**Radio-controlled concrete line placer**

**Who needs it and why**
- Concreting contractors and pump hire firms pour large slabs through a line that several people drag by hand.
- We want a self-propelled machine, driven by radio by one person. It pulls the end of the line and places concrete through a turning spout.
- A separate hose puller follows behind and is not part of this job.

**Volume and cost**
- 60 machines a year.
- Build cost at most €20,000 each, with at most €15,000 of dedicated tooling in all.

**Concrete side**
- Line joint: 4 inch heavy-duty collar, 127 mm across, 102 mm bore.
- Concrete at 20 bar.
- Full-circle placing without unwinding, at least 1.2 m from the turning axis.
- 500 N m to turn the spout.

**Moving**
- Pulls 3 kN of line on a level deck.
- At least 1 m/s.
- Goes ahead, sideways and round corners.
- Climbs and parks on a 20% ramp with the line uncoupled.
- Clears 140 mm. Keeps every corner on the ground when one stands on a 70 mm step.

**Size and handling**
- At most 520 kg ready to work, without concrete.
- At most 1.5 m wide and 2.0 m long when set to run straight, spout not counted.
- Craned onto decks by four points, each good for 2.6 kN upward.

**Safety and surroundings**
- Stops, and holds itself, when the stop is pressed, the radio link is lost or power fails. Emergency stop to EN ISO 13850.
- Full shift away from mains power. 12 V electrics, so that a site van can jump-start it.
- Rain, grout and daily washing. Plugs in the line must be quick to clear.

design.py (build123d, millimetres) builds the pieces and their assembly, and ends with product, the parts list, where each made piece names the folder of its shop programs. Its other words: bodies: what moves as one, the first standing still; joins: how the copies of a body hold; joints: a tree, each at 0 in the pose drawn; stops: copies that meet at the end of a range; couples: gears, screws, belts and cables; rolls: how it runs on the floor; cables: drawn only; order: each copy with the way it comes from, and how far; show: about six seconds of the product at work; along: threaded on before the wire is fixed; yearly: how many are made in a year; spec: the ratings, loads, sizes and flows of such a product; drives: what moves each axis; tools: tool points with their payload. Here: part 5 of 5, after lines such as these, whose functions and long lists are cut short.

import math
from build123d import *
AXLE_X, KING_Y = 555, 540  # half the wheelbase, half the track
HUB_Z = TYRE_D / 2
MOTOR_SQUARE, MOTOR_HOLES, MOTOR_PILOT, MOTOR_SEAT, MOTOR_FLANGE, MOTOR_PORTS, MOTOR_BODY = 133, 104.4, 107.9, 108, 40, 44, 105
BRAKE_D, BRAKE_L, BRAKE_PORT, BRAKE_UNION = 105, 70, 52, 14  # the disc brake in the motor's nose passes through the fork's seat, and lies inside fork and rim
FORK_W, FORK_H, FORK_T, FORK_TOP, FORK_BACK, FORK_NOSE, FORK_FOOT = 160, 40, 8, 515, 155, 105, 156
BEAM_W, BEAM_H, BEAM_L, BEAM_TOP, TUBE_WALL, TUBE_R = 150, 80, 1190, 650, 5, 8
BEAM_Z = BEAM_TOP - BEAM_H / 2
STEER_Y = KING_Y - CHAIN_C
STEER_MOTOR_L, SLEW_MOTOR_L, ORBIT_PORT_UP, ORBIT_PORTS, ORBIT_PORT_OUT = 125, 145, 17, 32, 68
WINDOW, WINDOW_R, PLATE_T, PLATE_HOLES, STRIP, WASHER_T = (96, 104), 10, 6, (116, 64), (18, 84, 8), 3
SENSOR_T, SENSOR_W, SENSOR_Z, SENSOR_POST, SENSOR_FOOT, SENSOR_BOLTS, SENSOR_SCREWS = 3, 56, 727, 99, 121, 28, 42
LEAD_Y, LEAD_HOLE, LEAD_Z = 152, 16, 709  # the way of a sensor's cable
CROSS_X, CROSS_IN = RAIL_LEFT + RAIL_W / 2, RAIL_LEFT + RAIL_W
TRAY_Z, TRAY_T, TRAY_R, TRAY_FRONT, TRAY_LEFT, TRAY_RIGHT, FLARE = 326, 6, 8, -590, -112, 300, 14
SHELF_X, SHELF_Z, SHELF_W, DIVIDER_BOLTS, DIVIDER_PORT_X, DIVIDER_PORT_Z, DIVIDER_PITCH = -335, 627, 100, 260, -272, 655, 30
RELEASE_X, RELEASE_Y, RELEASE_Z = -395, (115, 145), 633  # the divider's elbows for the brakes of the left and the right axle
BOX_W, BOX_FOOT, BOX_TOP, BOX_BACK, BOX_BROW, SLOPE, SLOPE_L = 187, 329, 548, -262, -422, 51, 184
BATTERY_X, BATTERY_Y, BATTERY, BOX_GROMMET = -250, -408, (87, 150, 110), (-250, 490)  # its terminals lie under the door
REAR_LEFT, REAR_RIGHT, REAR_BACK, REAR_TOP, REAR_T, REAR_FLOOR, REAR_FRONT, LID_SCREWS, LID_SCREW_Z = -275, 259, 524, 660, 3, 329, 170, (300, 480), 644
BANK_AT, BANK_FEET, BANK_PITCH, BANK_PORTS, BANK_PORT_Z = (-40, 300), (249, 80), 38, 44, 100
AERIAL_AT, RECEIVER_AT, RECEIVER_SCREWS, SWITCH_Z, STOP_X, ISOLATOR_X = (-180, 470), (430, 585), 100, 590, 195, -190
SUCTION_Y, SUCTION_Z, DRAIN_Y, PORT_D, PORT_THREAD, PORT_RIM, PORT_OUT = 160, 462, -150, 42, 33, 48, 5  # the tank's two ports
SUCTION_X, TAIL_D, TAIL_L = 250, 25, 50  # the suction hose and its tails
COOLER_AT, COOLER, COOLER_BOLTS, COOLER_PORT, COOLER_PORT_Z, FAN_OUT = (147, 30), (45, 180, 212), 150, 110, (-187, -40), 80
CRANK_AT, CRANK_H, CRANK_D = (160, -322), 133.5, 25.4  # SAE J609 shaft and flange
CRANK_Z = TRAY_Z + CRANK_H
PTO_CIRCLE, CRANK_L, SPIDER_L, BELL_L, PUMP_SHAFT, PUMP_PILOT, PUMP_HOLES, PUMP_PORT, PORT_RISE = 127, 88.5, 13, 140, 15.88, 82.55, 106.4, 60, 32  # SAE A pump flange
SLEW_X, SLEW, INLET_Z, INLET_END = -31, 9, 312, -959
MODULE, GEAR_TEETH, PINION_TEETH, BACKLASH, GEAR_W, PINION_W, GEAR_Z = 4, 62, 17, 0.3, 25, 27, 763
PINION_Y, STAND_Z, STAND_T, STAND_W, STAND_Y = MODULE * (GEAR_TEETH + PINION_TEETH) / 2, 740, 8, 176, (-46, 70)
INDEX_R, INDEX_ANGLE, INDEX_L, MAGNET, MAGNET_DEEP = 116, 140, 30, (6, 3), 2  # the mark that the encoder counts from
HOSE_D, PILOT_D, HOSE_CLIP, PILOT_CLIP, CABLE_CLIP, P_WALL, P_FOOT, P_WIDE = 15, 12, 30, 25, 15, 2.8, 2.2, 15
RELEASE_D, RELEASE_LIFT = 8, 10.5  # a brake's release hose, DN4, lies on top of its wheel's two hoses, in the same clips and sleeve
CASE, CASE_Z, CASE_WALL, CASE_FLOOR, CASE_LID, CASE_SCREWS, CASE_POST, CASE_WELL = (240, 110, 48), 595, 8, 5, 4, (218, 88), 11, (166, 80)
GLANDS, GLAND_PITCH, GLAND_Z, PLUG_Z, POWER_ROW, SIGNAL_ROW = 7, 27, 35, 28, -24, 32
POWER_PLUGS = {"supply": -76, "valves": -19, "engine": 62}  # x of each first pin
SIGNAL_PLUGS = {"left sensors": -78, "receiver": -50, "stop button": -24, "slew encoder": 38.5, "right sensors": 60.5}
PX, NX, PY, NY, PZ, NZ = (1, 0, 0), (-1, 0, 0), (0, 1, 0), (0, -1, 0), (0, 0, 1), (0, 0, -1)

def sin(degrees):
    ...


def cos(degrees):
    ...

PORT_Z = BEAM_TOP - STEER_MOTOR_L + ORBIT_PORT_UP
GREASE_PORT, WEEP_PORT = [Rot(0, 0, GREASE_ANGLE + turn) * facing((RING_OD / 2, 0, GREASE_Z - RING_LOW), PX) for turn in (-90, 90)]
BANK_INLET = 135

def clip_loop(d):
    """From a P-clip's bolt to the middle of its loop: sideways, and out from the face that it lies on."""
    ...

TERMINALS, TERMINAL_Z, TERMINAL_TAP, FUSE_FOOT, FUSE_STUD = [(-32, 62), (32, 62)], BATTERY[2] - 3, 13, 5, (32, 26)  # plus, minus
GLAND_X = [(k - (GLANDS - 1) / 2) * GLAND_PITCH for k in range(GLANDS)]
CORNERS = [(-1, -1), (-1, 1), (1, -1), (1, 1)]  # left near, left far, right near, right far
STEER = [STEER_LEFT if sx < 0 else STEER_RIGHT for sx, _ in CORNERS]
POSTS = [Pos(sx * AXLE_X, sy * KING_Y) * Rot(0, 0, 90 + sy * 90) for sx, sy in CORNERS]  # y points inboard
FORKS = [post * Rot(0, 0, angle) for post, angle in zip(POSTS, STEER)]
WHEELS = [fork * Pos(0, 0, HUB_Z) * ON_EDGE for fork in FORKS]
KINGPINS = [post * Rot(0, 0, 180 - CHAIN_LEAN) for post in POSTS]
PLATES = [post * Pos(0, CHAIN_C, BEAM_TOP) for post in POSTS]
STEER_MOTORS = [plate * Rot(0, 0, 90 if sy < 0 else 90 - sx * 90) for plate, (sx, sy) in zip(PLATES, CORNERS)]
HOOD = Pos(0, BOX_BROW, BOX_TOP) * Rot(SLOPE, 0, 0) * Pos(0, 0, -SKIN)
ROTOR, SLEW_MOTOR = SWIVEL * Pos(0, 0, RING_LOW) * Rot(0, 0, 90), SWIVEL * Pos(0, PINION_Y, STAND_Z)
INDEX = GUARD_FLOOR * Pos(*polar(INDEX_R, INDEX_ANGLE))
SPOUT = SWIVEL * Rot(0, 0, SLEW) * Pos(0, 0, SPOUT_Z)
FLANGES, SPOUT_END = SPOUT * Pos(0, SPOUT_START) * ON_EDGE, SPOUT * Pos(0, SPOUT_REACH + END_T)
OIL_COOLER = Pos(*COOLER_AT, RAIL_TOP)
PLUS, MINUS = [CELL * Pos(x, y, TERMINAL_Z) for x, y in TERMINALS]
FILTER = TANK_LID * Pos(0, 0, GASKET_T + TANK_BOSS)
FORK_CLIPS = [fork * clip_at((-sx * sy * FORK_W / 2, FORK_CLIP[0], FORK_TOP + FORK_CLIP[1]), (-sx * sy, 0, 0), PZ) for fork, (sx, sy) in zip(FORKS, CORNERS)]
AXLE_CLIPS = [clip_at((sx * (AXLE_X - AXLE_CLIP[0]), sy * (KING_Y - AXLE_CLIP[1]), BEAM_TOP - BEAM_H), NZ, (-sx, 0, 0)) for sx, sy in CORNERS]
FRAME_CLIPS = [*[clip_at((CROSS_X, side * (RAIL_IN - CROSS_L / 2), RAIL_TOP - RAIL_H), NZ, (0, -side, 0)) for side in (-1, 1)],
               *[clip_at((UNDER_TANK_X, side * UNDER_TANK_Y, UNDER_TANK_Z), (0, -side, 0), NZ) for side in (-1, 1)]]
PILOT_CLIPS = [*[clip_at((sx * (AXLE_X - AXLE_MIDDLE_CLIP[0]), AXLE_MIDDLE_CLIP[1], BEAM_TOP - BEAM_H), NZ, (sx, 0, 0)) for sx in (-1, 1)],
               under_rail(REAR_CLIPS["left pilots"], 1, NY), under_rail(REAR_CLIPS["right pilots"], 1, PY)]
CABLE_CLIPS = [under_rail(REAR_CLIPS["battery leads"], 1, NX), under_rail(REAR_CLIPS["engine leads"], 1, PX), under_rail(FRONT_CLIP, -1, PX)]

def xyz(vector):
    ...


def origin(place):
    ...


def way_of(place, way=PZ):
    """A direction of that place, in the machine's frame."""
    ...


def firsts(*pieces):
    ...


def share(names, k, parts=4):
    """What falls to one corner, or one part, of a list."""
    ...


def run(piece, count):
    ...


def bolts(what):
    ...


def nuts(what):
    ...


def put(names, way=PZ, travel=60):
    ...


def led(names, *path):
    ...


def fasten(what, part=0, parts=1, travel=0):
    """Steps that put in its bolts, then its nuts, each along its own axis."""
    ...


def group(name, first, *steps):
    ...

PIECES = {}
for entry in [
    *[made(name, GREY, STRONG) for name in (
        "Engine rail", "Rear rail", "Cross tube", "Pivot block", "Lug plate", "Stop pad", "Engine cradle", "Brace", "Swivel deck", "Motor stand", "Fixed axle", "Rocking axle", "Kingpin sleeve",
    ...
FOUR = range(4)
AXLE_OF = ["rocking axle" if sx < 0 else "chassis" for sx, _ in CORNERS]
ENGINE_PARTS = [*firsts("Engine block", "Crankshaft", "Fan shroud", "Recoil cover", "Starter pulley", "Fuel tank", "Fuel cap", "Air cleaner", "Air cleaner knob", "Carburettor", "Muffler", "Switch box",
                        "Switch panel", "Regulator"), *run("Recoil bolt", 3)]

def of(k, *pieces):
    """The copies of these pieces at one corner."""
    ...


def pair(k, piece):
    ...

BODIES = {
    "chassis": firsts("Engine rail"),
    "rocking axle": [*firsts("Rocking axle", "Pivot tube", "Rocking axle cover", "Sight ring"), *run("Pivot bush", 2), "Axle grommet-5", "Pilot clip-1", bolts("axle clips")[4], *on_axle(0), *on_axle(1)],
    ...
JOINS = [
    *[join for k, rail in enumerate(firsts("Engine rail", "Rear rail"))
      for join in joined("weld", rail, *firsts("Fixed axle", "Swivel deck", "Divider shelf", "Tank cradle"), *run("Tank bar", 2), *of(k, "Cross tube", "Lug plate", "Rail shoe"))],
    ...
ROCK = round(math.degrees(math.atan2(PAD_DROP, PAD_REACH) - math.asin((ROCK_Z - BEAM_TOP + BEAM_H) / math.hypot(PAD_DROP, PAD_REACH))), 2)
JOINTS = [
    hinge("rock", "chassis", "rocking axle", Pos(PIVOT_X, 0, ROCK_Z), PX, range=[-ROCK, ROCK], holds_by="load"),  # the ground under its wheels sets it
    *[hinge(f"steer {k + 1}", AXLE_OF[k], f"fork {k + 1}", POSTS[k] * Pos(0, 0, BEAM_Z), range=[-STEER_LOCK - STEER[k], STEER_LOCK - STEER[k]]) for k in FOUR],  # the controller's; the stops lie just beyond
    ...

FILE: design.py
def corner_steps(k):
    """Kingpin, steering drive, sensor, wheel motor and hub of one corner."""
    out, inward, (low_cup, high_cup), (low_cone, high_cone) = way_of(WHEELS[k]), way_of(WHEELS[k], NZ), pair(k, "Bearing cup"), pair(k, "Bearing cone")
    fork, hub, sensor = f"fork {k + 1}", f"hub {k + 1}", f"sensor {k + 1}"
    return [
        put([low_cup, low_cone], NZ), put(of(k, "Kingpin seal"), NZ, 30), put([high_cup, high_cone]), put(of(k, "Grease nipple"), way_of(POSTS[k], NY), 30),
        group(fork, of(k, "Fork top"), put(of(k, "Fork leg"), inward), put(of(k, "Fork boxing"), NZ), put(of(k, "Kingpin")), put(pair(k, "Stop lug"), PZ, 30)),
        put(f"@{fork}", NZ, 200), *[led(key, Vector(way_of(KINGPINS[k], way)) * 8, (0, 0, 80)) for key, way in zip(pair(k, "Key"), (PX, NX))], put(of(k, "Sprocket seal"), PZ, 80),
        put(of(k, "Kingpin sprocket"), PZ, 80), put(of(k, "Kingpin nut"), PZ, 30), put(of(k, "Sensor magnet"), PZ, 20), put(of(k, "Axle grommet"), PZ, 20),
        put(of(k, "Motor plate"), PZ, 30), *fasten("motor plates", k, 4), put(of(k, "Steering motor", "Steering motor shaft"), NZ, 130), *fasten("steering motors", k, 4),
        put(of(k, "Motor sprocket"), PZ, 40), put(of(k, "End washer"), PZ, 20), *fasten("motor sprockets", k, 4), {"put": of(k, "Chain"), "in_place": "wound"},
        group(sensor, of(k, "Sensor bracket"), put(of(k, "Sensor grommet"), way_of(POSTS[k], PY), 20), put(of(k, "Angle sensor"), NZ, 30), *fasten("sensors", k, 4)),
        put(f"@{sensor}", PZ, 90), *fasten("sensor brackets", k, 4),
        put(of(k, "Wheel motor", "Wheel motor shaft"), inward, 180), *fasten("wheel motors", 2 * k, 8, 70), *fasten("wheel motors", 2 * k + 1, 8, 70),
        group(hub, of(k, "Wheel hub"), put(share(run("Wheel stud", 16), k), inward)), put(f"@{hub}", out, 80), put(of(k, "Hub nut"), out, 30),
    ]


def axle_steps(*corners):
    """What is welded to an axle at both its ends."""
    return [step for k in corners for step in (
        put(of(k, "Kingpin sleeve"), PZ, 140), put(of(k, "Steering stop"), NZ), *[put(boss, way, 20) for boss, way in zip(pair(k, "Cover boss"), (NX, PX))],
        *[led(strip, Vector(way_of(PLATES[k], way)) * PLATE_HOLES[0] / 2, (0, 0, 80)) for strip, way in zip(pair(k, "Nut strip"), (PX, NX))])]


def clip_steps(piece, places, first=1):
    """Each P-clip goes round its hoses, and is laid on its face."""
    return [put(f"{piece}-{n}", way_of(place), 90) for n, place in enumerate(places, first)]


ALONG, BACK = way_of(SPOUT, PY), way_of(SPOUT, NY)
ORDER = [
    # The chassis is welded; the fixed axle comes to it with its seats bored
    {"put": ["Engine rail-1"]}, put("Cross tube-1", PY), put("Pivot block-1", PY), put("Cross tube-2", PY), put("Rear rail-1", PY), put("Hanger post-1", NZ),
    group("fixed axle", "Fixed axle-1", *axle_steps(2, 3), put(run("Lifting eye", 2)), put(run("Eye gusset", 4))), put("@fixed axle", PX), put(run("Rail shoe", 2), NZ),
    put("Lug plate-1", NY), put("Lug plate-2", PY), put(run("Stop pad", 2), NX, 100),
    put("Engine cradle-1", NZ, 100), put("Brace-1", NY, 170), put("Swivel deck-1"), put("Motor stand-1"), put("Divider shelf-1"), put("Tank cradle-1", NZ, 100),
    put(run("Hose bracket", 2), NZ), put(run("Tank bar", 2), PZ, 100),
    group("valve box", "Valve box wall-1", *fasten("wall")), put("@valve box", PY),
    group("battery box", "Battery tray-1", put("Battery back-1"), put("Battery hood-1", way_of(HOOD))), put("@battery box", NY, 350),
    # Divider, tank and controls
    put("Flow divider-1"), *fasten("divider"), put("Axle grommet-6", NZ, 20),
    put("Hose grommet-1", NX, 20), put("Hose grommet-2", PX, 20), put("Battery grommet-1", PY, 20),
    group("tank", "Oil tank-1", put("Tank port-1", NX, 20), put("Tank port-2", NZ, 20), put(run("Insert", 6), PZ, 20), put("Tank gasket-1"), put("Tank lid-1"), *fasten("tank lid"),
          put(firsts("Return filter", "Filter cap"), PZ, 170), *fasten("filter"), put("Breather-1", PZ, 100)),
    led("@tank", (0, 0, 25), (3, 0, 0), (0, 0, 260)), put("Tank clip-1", NX), *fasten("tank clip"), put("Strainer-1", NX, 115), put("Drain plug-1", NZ, 30),
    group("controller", "Controller housing-1", put(run("Gland", GLANDS), NZ, 20), put("Controller board-1", NY), *fasten("board"), put("Controller gasket-1", NY), put("Controller lid-1", NY), *fasten("controller lid")),
    put("@controller", PZ, 160), *fasten("controller"), led("Receiver-1", (20, 0, 0), (0, 0, 130)), *fasten("receiver"),
    put(firsts("Stop button", "Stop button head"), PY), put("Isolator-1", PY), put(run("Switch nut", 2), NY),
    # The swivel is built on the bench
    group("swivel", "Swivel rotor-1", put(run("Drive pin", 4), PZ, 20), put(firsts("Swivel outer ring", "Swivel inner ring"), NZ, 70), put(firsts("Needle cage", "Needle washer"), PZ, 180),
          put("Thrust ring-1", PZ, 170), put(["Swivel outer ring-2", "Swivel inner ring-2"], PZ, 150),
          group("stator", "Swivel stator-1", put("Swivel seal-1", PZ, 40), put("Swivel O-ring-1", PZ, 20)), put("@stator", NZ),
          put("Swivel half-1", PY, 120), put(run("Swivel dowel", 2), NY, 20), put("Swivel half-2", NY, 120), *fasten("swivel halves", travel=100), put("Grease nipple-5", way_of(ROTOR * GREASE_PORT), 30),
          put("Gear spacer-1", PZ, 130), put("Guard floor-1", PZ, 130), *fasten("guard floor"), put("Index switch-1", NZ, 20), put("Gear key-1", PY, 30),
          group("gear", "Slew gear-1", put("Index magnet-1", NZ, 10)), put("@gear", PZ, 120), put("Circlip-1", PZ, 90)),
    put("Motor plate-5", PZ, 30), put(firsts("Slew motor", "Slew motor shaft"), NZ, 260), *fasten("slew motor"),
    put("@swivel", PZ, 240), *fasten("swivel"), put("Slew pinion-1"), put("End washer-5", PZ, 20), *fasten("pinion"), *fasten("slew plate"),
    put("Oil cooler-1", NZ, 250), *fasten("cooler"),
    group("guard bracket", "Guard bracket-1", put(run("Guard cheek", 2), PY), *fasten("bracket heads")), put("@guard bracket", NY, 200), *fasten("guard bracket"),
    group("guard", "Guard ring-1", put(firsts("Guard skirt", "Pinion skirt"), NZ), put([*run("Guard tab", 2), "Guard hook-1"], NZ), put("Guard wiper-1", NZ, 100)),
    put("@guard", PZ, 170), *fasten("guard tabs"), *fasten("guard hook"),
    # The rocking axle, the hoses and cables along frame and axles, then the inlet under them
    group("rocking axle", "Rocking axle-1", *axle_steps(0, 1), put("Pivot tube-1", PX, 180), put("Pivot bush-1", NX, 40), put("Pivot bush-2", PX, 40), put("Axle grommet-5", NZ, 20)),
    put("@rocking axle", PZ, 200), put("Yoke-1", PZ, 150), put("Pivot pin-1", NX, 260), *fasten("yoke", travel=70), put("Keeper plate-1", NZ, 40), *fasten("keeper"),
    *clip_steps("Hose clip", AXLE_CLIPS + FRAME_CLIPS, len(FORK_CLIPS) + 1), *clip_steps("Pilot clip", PILOT_CLIPS), *clip_steps("Cable clip", CABLE_CLIPS),
    *fasten("axle clips", travel=90), *[step for k, _ in enumerate(bolts("frame clips")) for step in fasten("frame clips", k, len(bolts("frame clips")), 90)],
    group("bend", "Lower elbow-1", put("Coupling gasket-1"), put("Coupling gasket-3", NX)), put("@bend", NZ, 150),
    led("Coupling half-1", (0, 100, 0), (0, 0, -400)), put("Coupling half-2", NY, 100), led(share(bolts("couplings"), 0, 3), (0, 135, 0), (0, 0, -400)), put(share(nuts("couplings"), 0, 3), NY, 30),
    group("inlet", "Inlet pipe-1", put("Pipe hanger-1"), put(run("Hanger stop", 2), PY), put("Inlet collar-1", NX), put("Skid-1", NZ), put("Reducer-1", PX), put("Weld collar-1", PX)),
    led("@inlet", (-20, 0, 0), (0, -60, 0), (0, 0, -100)), led("Coupling half-5", (0, 0, 95), (12, 0, 0), (0, 230, 0), (0, 0, -400)), put("Coupling half-6", NZ, 100),
    *fasten("couplings", 2, 3, 100), put(run("Hanger washer", 2), NY, 20), *fasten("hanger"), *fasten("hanger stops"),
    *[step for k in FOUR for step in corner_steps(k)],
    # Valves, engine and pump
    group("valves", "Valve box floor-1", *fasten("floor"), put("Valve bank-1"), *fasten("valve bank")), put("@valves", NZ, 200), *fasten("valve box floor"),
    group("power pack", ENGINE_PARTS, put("Engine jaw hub-1", PY), *fasten("jaw hubs", 0, 2), put("Jaw spider-1", PY, 30), put("Bell housing-1", PY, 100), *fasten("bell housing"),
          group("pump", firsts("Pump", "Pump shaft"), put("Pump jaw hub-1", NY), *fasten("jaw hubs", 1, 2)), put("@pump", PY), *fasten("pump")),
    put("@power pack", NY, 500), put(bolts("engine"), NZ, 50),
    led(share(nuts("engine"), 0, 2), (0, 0, 20), (-70, 0, 0), (0, -300, 0)), led(share(nuts("engine"), 1, 2), (0, 0, 20), (25, 0, 0), (0, 300, 0)),
    # The hoses' ends, battery, wheels and covers
    *clip_steps("Hose clip", FORK_CLIPS), *fasten("fork clips", travel=30),
    group("strap", "Battery strap-1", *fasten("strap"), put("Battery pad-1", NZ, 10)), led("@strap", (0, -145, 0), (0, 0, 250)), *fasten("battery strap"),
    led("Battery-1", (0, -28, 0), (0, 0, 97), (0, -300, 0)), group("battery stop", "Battery stop-1", *fasten("stop")), put("@battery stop", PZ, 200), *fasten("battery stop"),
    led("Battery fuse-1", (0, 0, 10), Vector(way_of(HOOD)) * 150), *fasten("terminals"), put("Terminal cap-1", PZ, 20),
    # The hinge is welded to hood and door before they are painted, and battery and latch go in with the door open
    group("door", "Battery door-1", put(firsts("Hinge fixed leaf", "Hinge door leaf"), way_of(HOOD), 20), put(firsts("Latch barrel", "Latch plug"), way_of(HOOD), 30), put("Latch nut-1", way_of(HOOD, NZ), 30),
          put("Latch cam-1", way_of(HOOD, NZ), 30)),
    led("@door", Vector(way_of(HOOD, NY)) * 8, Vector(way_of(HOOD)) * 40),
    *[step for k in FOUR for step in (put(of(k, "Rim", "Tyre"), way_of(WHEELS[k]), 220), *fasten("wheels", k, 4))],
    put("Data plate-1", NY, 20), *fasten("data plate"), put("Divider cover-1", PZ, 100), *fasten("divider cover"),
    group("lid", "Valve box lid-1", put("Aerial-1", PZ, 30), put("Aerial nut-1", NZ, 30)), put("@lid"), *fasten("valve box lid"),
    put("Rocking axle cover-1", PZ, 140), put("Sight ring-1", PZ, 20), group("fixed axle cover", "Fixed axle cover-1", put("Hatch cap-1")), put("@fixed axle cover", PZ, 200), *fasten("axle covers"),
    # Elbow and spout
    group("elbow", "Upper elbow-1", put("Drive collar-1", NZ), put("Elbow flange-1", ALONG), put("Flange rib-1"), put("O-ring-1", ALONG)),
    put("Coupling gasket-2"), put("@elbow"), put("Coupling half-3", ALONG, 110), put("Coupling half-4", BACK, 110), *fasten("couplings", 1, 3, 100),
    group("spout", "Spout tube-1", put("Spout cone-1", BACK), put("Spout flange-1", BACK), put("End plate-1", ALONG)),
    put("@spout", ALONG), put("Flange dog-1", BACK), *fasten("dog"), *fasten("spout", 0, 2), *fasten("spout", 1, 2),
    group("deflector", "Deflector-1", put("End plate-2", NZ), put("Deflector side-1", way_of(SPOUT, NX)), put("Deflector side-2", way_of(SPOUT, PX)),
          led("Deflector liner-1", Vector(BACK) * 10, (0, 0, -280))),
    put("@deflector", ALONG), *fasten("deflector", 0, 2), *fasten("deflector", 1, 2),
]



def line(d, *stations, body="chassis"):
    """Through stations (point, way), or (point, way, body) where they ride on another body."""
    return {"d": d, "finish": "black rubber", "through": [[s[2] if len(s) > 2 else body, xyz(s[0]), xyz(Vector(s[1]).normalized())] for s in stations]}


def beside(k, inward, inboard, z, way, body):
    """A station near a kingpin: inward along x and inboard along y, toward the machine's middle."""
    (sx, sy), turn = CORNERS[k], Rot(0, 0, STEER[k] if body.startswith("fork") else 0)
    place = Pos(sx * AXLE_X, sy * KING_Y) * turn * Pos(-sx * inward, -sy * inboard, z)
    return origin(place), way_of(place, (-sx * way[0], -sy * way[1], way[2])), body


def held(clip, size, way, aside=0, out=0, body="chassis"):
    """A station in a P-clip of that size, off the middle of its loop."""
    reach, r = clip_loop(size)
    return origin(clip * Pos(reach + aside, 0, r + out)), way, body


DIVIDER_Y = [(k - 4.5) * DIVIDER_PITCH for k in range(10)]
DIVIDER_WAYS = [(0, 1), (9, 8), (2, 3), (7, 6)]  # the unions that feed each corner
SECTIONS = {"steer 2": 0, "steer 1": 1, "travel": 2, "slew": 3, "steer 3": 4, "steer 4": 5}
HOSE_BEND, SLEEVE_HOSE = 58, 42  # the compact DN8 hose bends to 55
TURN_X, TURN_Z, BANK_TOP = DIVIDER_PORT_X + HOSE_BEND, DIVIDER_PORT_Z - HOSE_BEND, REAR_FLOOR + BANK_PORT_Z
UNION_TOP = HUB_Z + MOTOR_SQUARE / 2 + 24


def loop(k, step=0):
    """The slack that lets a wheel steer, between a clip on the axle and one on the fork: it wraps the kingpin closely at one lock, and bows out at the other."""
    return [beside(k, 92 + step, -20, 548, NY, AXLE_OF[k]), beside(k, 45 + step / 2, -106 - 0.9 * step, 548, (-0.85, -0.5, 0), AXLE_OF[k]), beside(k, -144 - step, -5, 534, (0.15, 1, -0.15), f"fork {k + 1}")]


def to_kingpin(k, step=0):
    """Up from under the steering motor to the clip on the axle."""
    axle = AXLE_OF[k]
    return [beside(k, 28 + step, 265, 494, NY, axle), beside(k, 62 + step, 192, 516, (0.45, -0.75, 0.5), axle), held(AXLE_CLIPS[k], HOSE_CLIP, (0, CORNERS[k][1], 0), step, 0, axle)]


def raised(station):
    """A release hose's station over the middle of its two hoses, square to their way."""
    point, way, body = station
    return Vector(point) + Vector(way).cross(Vector(PZ)).cross(Vector(way)).normalized() * RELEASE_LIFT, way, body


def wheel_hose(k, n):
    """On the fork it drops beside the leg, inside and below the steering motor's reach."""
    (sx, sy), y, side, axle, fork = CORNERS[k], DIVIDER_Y[DIVIDER_WAYS[k][n]], 1 - 2 * n, AXLE_OF[k], f"fork {k + 1}"
    step, port = side * HOSE_D / 2, (-side * MOTOR_PORTS / 2, FORK_BACK + MOTOR_FLANGE / 2)
    if sx < 0:
        under = [((DIVIDER_PORT_X, y, TURN_Z - HOSE_BEND), NX), held(FRAME_CLIPS[k], HOSE_CLIP, NX, -step), beside(k, 26 + step, 330, 505, (0, -1, -0.25), axle)]
    else:
        run_y, run_z = held(FRAME_CLIPS[k], HOSE_CLIP, PX, 0, -step)[0][1:]
        under = [((TURN_X, run_y, 455), NZ), ((TURN_X + 80, run_y, run_z), PX), held(FRAME_CLIPS[k], HOSE_CLIP, PX, 0, -step), ((425, run_y, run_z), PX)]
    return line(HOSE_D, ((DIVIDER_PORT_X, y, DIVIDER_PORT_Z), PX), ((TURN_X, y, TURN_Z), NZ), *under, *to_kingpin(k, step),
                *loop(k, step), held(FORK_CLIPS[k], HOSE_CLIP, way_of(FORKS[k], PY), 0, step, fork),
                beside(k, -98 - step, 165, 452, (0.1, 0.25, -1), fork), beside(k, *port, UNION_TOP, NZ, fork))


def release_hose(k):
    """Drops between the divider's shelf and the cross tube, and follows the wheel's two hoses to the motor's brake."""
    (sx, sy), axle, fork, lift = CORNERS[k], AXLE_OF[k], f"fork {k + 1}", RELEASE_LIFT
    y, clip = sy * RELEASE_Y[sx > 0], held(FRAME_CLIPS[k], HOSE_CLIP, (sx, 0, 0))
    _, run_y, run_z = clip[0]
    if sx < 0:
        under = [((RELEASE_X + 12, y, 582), NZ), ((CROSS_X + 15, run_y, run_z + lift), NX), raised(clip), raised(beside(k, 26, 330, 505, (0, -1, -0.25), axle))]
    else:
        under = [((RELEASE_X, y, 590), NZ), ((TURN_X - 60, y, 450), (1, 0, -0.7)), ((TURN_X + 160, run_y, run_z + lift), PX), raised(clip), ((410, run_y, run_z + lift), PX)]
    on_top = [*to_kingpin(k), *loop(k), held(FORK_CLIPS[k], HOSE_CLIP, way_of(FORKS[k], PY), body=fork)]
    return line(RELEASE_D, ((RELEASE_X, y, RELEASE_Z), NZ), *under, *map(raised, on_top),
                beside(k, -98, 167 + lift, 455, (0.1, 0.25, -1), fork), beside(k, 0, FORK_BACK + BRAKE_PORT, UNION_TOP, NZ, fork))


def bank_port(section, side):
    return (BANK_AT[0] + (SECTIONS[section] - 2.5) * BANK_PITCH, BANK_AT[1] + side * BANK_PORTS / 2, BANK_TOP), PZ


def union(motor, long, side, body="chassis"):
    place = motor * Pos(ORBIT_PORT_OUT, side * ORBIT_PORTS / 2, ORBIT_PORT_UP - long)
    return origin(place), way_of(place, NX), body


def steering_hose(k, side):
    (sx, sy), step = CORNERS[k], side * PILOT_D / 2
    if sy > 0:
        way = [((sx * 200, STEER_Y + 1.3 * step, PORT_Z - 4), (sx, 0, 0)), ((sx * 290, STEER_Y + 1.3 * step, PORT_Z - 4), (sx, 0, 0))]
    elif sx < 0:
        way = [((-150 + step, 240 + step, 490 + step), (-0.7, -0.7, 0)), ((-235, 209 + step, 502), (-1, 0, 0.15)), held(PILOT_CLIPS[2], PILOT_CLIP, NX, -step), ((-450, 170 + step, 547), (-1, -0.5, 0.05)),
               ((-AXLE_X - step, 60, 554), NY, AXLE_OF[k]), held(PILOT_CLIPS[0], PILOT_CLIP, NY, step, 0, AXLE_OF[k])]
    else:
        way = [((110, 236 + step, 522), PX), ((250, 236 + step, 522), PX), held(PILOT_CLIPS[3], PILOT_CLIP, PX, step), ((AXLE_X + step, 130, 552), NY), held(PILOT_CLIPS[1], PILOT_CLIP, NY, step)]
    return line(PILOT_D, bank_port(f"steer {k + 1}", side), *way, union(STEER_MOTORS[k], STEER_MOTOR_L, side * (1 if k == 1 else -1) * (-1 if k == 0 else 1), AXLE_OF[k]))


PUMP_AT, INLET_X = (CRANK_AT[0], CRANK_AT[1] + BELL_L + PUMP_PORT, CRANK_Z + PORT_RISE), BANK_AT[0] + BANK_INLET
COOLER_IN, COOLER_OUT = [origin(OIL_COOLER * Pos(0, side * COOLER_PORT, z)) for side, z in zip((1, -1), COOLER_PORT_Z)]
HOSES = [
    *[wheel_hose(k, n) for k in FOUR for n in (0, 1)],
    *[line(SLEEVE_HOSE, *loop(k)) for k in FOUR],  # sleeves
    *[steering_hose(k, side) for k in FOUR for side in (-1, 1)],
    *[line(HOSE_D, bank_port("travel", side), ((-62, 230 + 14 * side, 495 + 9 * side), (-0.1, -1, 0)), ((-150, 60 + 25 * side, 490), (-0.6, -0.8, 0.1)), ((TURN_X, DIVIDER_Y[4 + (side > 0)], TURN_Z), PZ),
           ((DIVIDER_PORT_X, DIVIDER_Y[4 + (side > 0)], DIVIDER_PORT_Z), NX)) for side in (-1, 1)],
    *[line(PILOT_D, bank_port("slew", side), ((-75, 225 + 14 * side, 522), (-0.7, -0.7, -0.1)), ((-141, PINION_Y + 16 * side, 570), PZ), union(SLEW_MOTOR * Rot(0, 0, 180), SLEW_MOTOR_L, -side)) for side in (-1, 1)],
    line(35, ((SUCTION_X, SUCTION_Y - TAIL_L, SUCTION_Z), NY), ((SUCTION_X, PUMP_AT[1] + TAIL_L, PUMP_AT[2]), NY)),  # suction
    line(18, ((PUMP_AT[0] - 58, *PUMP_AT[1:]), NX), ((44, -62, 488), PY), ((75, 60, 486), (0.25, 1, 0)), ((INLET_X, 215, 486), PY), ((INLET_X, BANK_AT[1] - BANK_PORTS / 2, BANK_TOP), NZ)),  # pressure
    line(18, ((INLET_X, BANK_AT[1] + BANK_PORTS / 2, BANK_TOP), PZ), ((140, 270, 490), (0.3, -1, 0)), (COOLER_IN, NY)),  # return, through the cooler
    line(18, (COOLER_OUT, NY), ((200, -142, 620), (0.7, 0.05, 0.7)), (origin(FILTER * Pos(-90 - 20 * cos(35), 0, 21 - 20 * sin(35))), (cos(35), 0, sin(35)))),
    *[release_hose(k) for k in FOUR],
]


def gland(n, plug, along, x=0):
    """From a plug of the board, that far along it, over the parts, down through its gland, and forward over the valve bank."""
    x, back, row = GLAND_X[n] + x, REAR_BACK - REAR_T, POWER_ROW if plug in POWER_PLUGS else SIGNAL_ROW
    pin, y = {**POWER_PLUGS, **SIGNAL_PLUGS}[plug] + along, back - GLAND_Z
    inside = [((pin, back - PLUG_Z - 2, CASE_Z + row), NZ)] if row < 0 else [((pin, back - PLUG_Z + 1, CASE_Z + row), (0, -0.3, -1)), ((pin, y, CASE_Z - 4), NZ)]
    return [*inside, ((x, y, CASE_Z - CASE[1] / 2 + 4), NZ), ((x, y, CASE_Z - CASE[1] / 2 - 24), NZ), ((x, y - 26, 494), NY)]


def sensor_cable(k):
    """Out of the valve box with the hoses, into the axle from below, and up inside the chain's loop."""
    (sx, sy), axle, wall = CORNERS[k], AXLE_OF[k], REAR_LEFT if CORNERS[k][0] < 0 else REAR_RIGHT
    out, y, far, under = (sx, 0, 0), STEER_Y + 4 * sy, k | 1, BEAM_TOP - BEAM_H
    lead = gland(1, "left sensors", 9 + 5 * sy, 2.2 * sy) if sx < 0 else gland(GLANDS - 1, "right sensors", 9 + 5 * sy, 2.2 * sy)
    entry = [beside(far, inward, inboard - 2.5 * sy, z, way, axle) for inward, inboard, z, way in (
        (90, LEAD_Y + 36, under - 10, (-1, -0.45, 0)), (24, LEAD_Y + 4, under - 18, (-1, -0.3, -0.1)), (0, LEAD_Y, under - 2, PZ), (0, LEAD_Y, under + 9, PZ))]
    side = lambda y, z: ((sx * (AXLE_X - 57), y, z), NY, axle)
    inside = [beside(far, 28, LEAD_Y + 6, BEAM_Z, (1, 0.3, 0), axle), side(STEER_Y + 20, BEAM_Z), side(STEER_Y - 60, BEAM_Z), side(40, BEAM_TOP - 14), side(-40, BEAM_TOP - 14), side(60 - STEER_Y, BEAM_Z),
              side(-STEER_Y - 20, BEAM_Z), beside(k, 28, LEAD_Y + 4, BEAM_Z, (-1, -0.2, 0), axle)]
    rise = [beside(k, 0, inboard, z, way, axle) for inboard, z, way in ((LEAD_Y, BEAM_TOP - 9, PZ), (LEAD_Y, BEAM_TOP + 25, PZ), (SENSOR_POST + 10, LEAD_Z, NY), (SENSOR_POST - 12, LEAD_Z, NY), (26, SENSOR_Z - 6, NY))]
    return line(4, *lead, ((sx * 150, 370, 545), (sx, -0.8, 0.3)), ((wall - sx * 30, y, PORT_Z + 13), out), ((wall + sx * 30, y, PORT_Z + 13), out), *entry, *inside * (sy < 0), *rise)


def backward(stations):
    return [(point, -Vector(way)) for point, way, *_ in stations[::-1]]


def from_battery(terminal, way, aside):
    """Back over the battery and out through the grommet."""
    x, z = BOX_GROMMET[0] + aside, BOX_GROMMET[1]
    return [(origin(terminal), way), ((x + 2 * aside, BATTERY_Y + 30, z - 16), PY), ((x, BOX_BACK - 16, z), PY), ((x, BOX_BACK + 16, z), PY)]


def to_valve_box(aside, out):
    """From the battery box over the inlet, through the clip under the rear rail, and over the hoses."""
    return [((-258 + aside, 60, 490 - out), PY), held(CABLE_CLIPS[0], CABLE_CLIP, PY, -aside, out), ((-225 + aside, 330, 578 - out), (0.3, 1, 0.1))]


def to_engine(aside, out):
    """From the valve box through the clips under both rails."""
    return [((215 + aside, 330, 578 - out), (0.3, -1, -0.1)), held(CABLE_CLIPS[1], CABLE_CLIP, NY, aside, out), ((246 + aside, 110, 547 - out), NY), held(CABLE_CLIPS[2], CABLE_CLIP, NY, aside, out)]


SWITCH_BACK, RECEIVER_X, RECEIVER_FOOT = REAR_BACK - 46, REAR_LEFT + REAR_T + 22, RECEIVER_AT[1] - 60
ENGINE_EARTH, FAN_LEADS = (CRANK_AT[0] - 100, -345, TRAY_Z + 20), [origin(OIL_COOLER * Pos(FAN_OUT, side * 20, 10 - COOLER[2] / 2)) for side in (1, -1)]
SLEW_ENCODER = (SLEW_X, PINION_Y, STAND_Z - SLEW_MOTOR_L)
# One supply: 12 V from the battery, which the engine charges with 18 A; the isolator's breaker passes 20 A to the controls and the fan.
#   starter, 70 A for seconds: battery plus - 100 A fuse - isolator - starter cable; engine block - earth cable - battery minus
#   controller, 0.3 A and 5 V 0.2 A of its own, 11 A in all, 15 A fuse: 2.5 mm2 from the isolator to J1.2, and 2.5 mm2 from J1.1 back to battery minus, gland 1
#   coils of four steering sections, travel and slew, two each of 1.2 A, the unloading valve and the divider's solenoid (9.6 A at once): low-side drivers, valve cable with a branch to the divider, gland 5
#   stop button: it opens the relay that feeds every valve coil, and itself cuts the engine's ignition relay; stop cable, gland 4
#   radio receiver, 12 V 0.3 A, RS-485; its relay lies in series with the stop button: receiver cable, gland 3
#   four angle sensors, 5 V 12 mA each: analogue inputs, sensor cables, glands 2 and 7
#   start and ignition relays in the engine's switch box: two drivers, engine cable, gland 6
#   the slew motor's encoder and the index switch, 12 V 30 mA: three inputs, encoder cable with a branch to the switch, gland 6
#   the oil cooler's fan, 6 A, switched by its thermostat: fused lead from the isolator, return to the engine's earth bolt
CABLES = [
    *[sensor_cable(k) for k in FOUR],
    line(7, *from_battery(PLUS * Pos(0, -FUSE_STUD[0], FUSE_STUD[1]), (0, 1, 0.4), 0), *to_valve_box(-2, 2.5), ((ISOLATOR_X - 5, SWITCH_BACK, SWITCH_Z), PY)),
    line(7, *from_battery(MINUS * Pos(3, -7, 8), (0, 1, 0.5), -8), ((-190, -190, 430), (1, 0, -0.3)), ((-20, -190, 400), PX), ((45, -260, 380), NY), (ENGINE_EARTH, NZ)),
    line(4, *from_battery(MINUS * Pos(-4, -7, 8), (0, 1, 0.5), 7), *to_valve_box(4, -0.5), ((-140, 395, 530), (0.7, 0.4, -0.6)), *backward(gland(0, "supply", 0, -2.4))),
    line(4, *gland(0, "supply", 5, 2.4), ((-125, 420, 520), (-0.8, -0.2, 0.5)), ((-180, 425, 572), (-0.3, 0.6, 0.7)), ((ISOLATOR_X, SWITCH_BACK, SWITCH_Z - 5), PY)),
    line(7, ((ISOLATOR_X + 5, SWITCH_BACK, SWITCH_Z), NY), ((-120, 415, 600), PX), ((130, 395, 600), (1, -0.2, 0)), *to_engine(-3, 0), ((CRANK_AT[0] + 122, -347, CRANK_Z + 45), NY)),
    line(4, ((ISOLATOR_X, SWITCH_BACK, SWITCH_Z + 5), NY), ((-120, 410, 607), PX), ((130, 395, 607), (1, -0.2, 0)), *to_engine(2, -4)[:3], (FAN_LEADS[0], NX)),
    line(4, (FAN_LEADS[1], PX), ((246, -60, 548), NY), to_engine(2, -4)[3], ((250, -290, 470), NZ), ((150, -300, 360), NX), (ENGINE_EARTH, (-0.3, -1, -0.3))),
    line(6, *gland(2, "receiver", 9), ((-90, 415, 496), NX), ((-215, RECEIVER_AT[0] - 25, 492), NX), ((RECEIVER_X, RECEIVER_AT[0] - 25, RECEIVER_FOOT), PZ)),
    line(10, *gland(4, "valves", 46)[:-1], ((GLAND_X[4], REAR_BACK - REAR_T - GLAND_Z, REAR_FLOOR + 152), NZ)),
    line(4, ((BANK_AT[0] - 2.5 * BANK_PITCH - 14, 490, REAR_FLOOR + 140), NX), ((-200, 430, 520), (-0.2, -0.7, 0.7)), *backward(to_valve_box(-2, -4)[1:]), ((-250, 180, 600), PZ),
         ((SHELF_X + 18, 180, SHELF_Z + 25), NX)),
    line(7, *gland(3, "stop button", 2), ((80, 405, 520), (0.8, -0.3, 0.5)), ((170, 420, 575), (0.5, 0.5, 0.6)), ((STOP_X, SWITCH_BACK - 1, SWITCH_Z), PY)),
    line(5, *gland(5, "engine", 2, 2.2), ((150, 390, 560), (0.7, -0.5, 0.5)), *to_engine(3, 2.5), ((315, -340, 475), (0.1, -1, -0.1)), ((324, -450, 485), (0, -1, 0.3)),
         ((CRANK_AT[0] + 167, CRANK_AT[1] - 178, CRANK_Z + 60), NY)),
    line(4, *gland(5, "slew encoder", 5, -2.4), ((0, 350, 520), NY), ((SLEW_X + 20, 215, 545), NY), (SLEW_ENCODER, PZ)),
    line(4, (origin(INDEX * Pos(0, 0, -INDEX_L)), NZ), ((SLEW_X - 39, PINION_Y - 39, 660), NZ), ((SLEW_X - 39, PINION_Y - 39, 595), NZ), ((SLEW_X - 18, PINION_Y - 18, 572), (1, 1, 0)), (SLEW_ENCODER, PZ)),
    line(4, ((RECEIVER_X, RECEIVER_AT[0] + 25, RECEIVER_FOOT), NZ), ((-228, 458, 502), PX), ((-205, 458, 540), PZ), ((-205, 458, 605), PZ), ((*AERIAL_AT, REAR_TOP - 14), PZ)),
]

product = {
    "name": "Radio-controlled concrete line placer",
    "yearly": 60,
    "pieces": PIECES,
    "bodies": BODIES,
    "joins": JOINS,
    "joints": JOINTS,
    "stops": [{"joint": "rock", "at": ROCK, "between": ["Rocking axle-1", "Stop pad-1"]}, {"joint": "rock", "at": -ROCK, "between": ["Rocking axle-1", "Stop pad-2"]},
              {"joint": "door", "at": 0, "between": firsts("Battery door", "Battery hood")}, {"joint": "door", "at": 180, "between": firsts("Hinge door leaf", "Hinge fixed leaf")}],
    "couples": [*[{"follows": f"steering motor {k + 1}", "drive": f"steer {k + 1}", "between": of(k, "Motor sprocket", "Kingpin sprocket"), "belt": f"Chain-{k + 1}"} for k in FOUR],
                {"follows": "slew motor", "drive": "slew", "ratio": -GEAR_TEETH / PINION_TEETH, "between": firsts("Slew pinion", "Slew gear")}],
    # Travel pressure releases the wheels' brakes; their springs set them whenever the travel spool centres: at rest, on the stop button, on loss of radio and with the engine off
    # Shut spools hold the steering and the slew
    # The wheel motors work in pairs in series: each has half of the 160 bar that reaches them, or all of it while its partner runs free
    "drives": [*[{"joint": f"steer {k + 1}", "by": of(k, "Steering motor", "Steering motor shaft"), "rated": 270, "peak": 400, "speed": 35, "brake": False} for k in FOUR],
               *[{"joint": f"wheel {k + 1}", "by": of(k, "Wheel motor", "Wheel motor shaft"), "rated": 205, "peak": 410, "speed": 300, "brake": True} for k in FOUR],
               {"joint": "slew", "by": firsts("Slew motor", "Slew motor shaft"), "rated": 500, "peak": 700, "speed": 24, "brake": False}],
    "tools": [{"on": "Spout tube-1", "at": origin(SPOUT_END), "payload_kg": 20}],  # the share of a full spout's concrete that hangs at its mouth
    "rolls": {"along": PX, "wheels": [[f"wheel {k + 1}", f"Tyre-{k + 1}"] for k in FOUR]},
    "cables": HOSES + CABLES,  # the oil hoses and their sleeves stand among them
    "order": ORDER,
    "show": [{"move": {**{f"steer {k + 1}": -STEER[k] for k in FOUR}, "slew": -50, "engine": 720}, "seconds": 1.5},
             {"move": {"roll": -500, "slew": -150, "engine": 1920}, "seconds": 2.5},
             {"move": {**{f"steer {k + 1}": CORNERS[k][0] * 50 - STEER[k] for k in FOUR}, "slew": -50, "engine": 2880}, "seconds": 2}],
    "spec": {"grams": 520000, "volts": 12,
             "flows": [{"of": "concrete", "bar": 20, "in": [INLET_END + 10, 0, INLET_Z], "out": origin(SPOUT_END * Pos(0, -2)), "bore": 100}],
             "loads": [{"on": "Inlet collar-1", "newtons": 3000, "way": NX}, {"on": "Lifting eye-1", "newtons": 4500, "way": PZ}, {"on": "Lug plate-1", "newtons": 4500, "way": PZ},
                       {"joint": "slew", "newton_metres": 500}]},
}
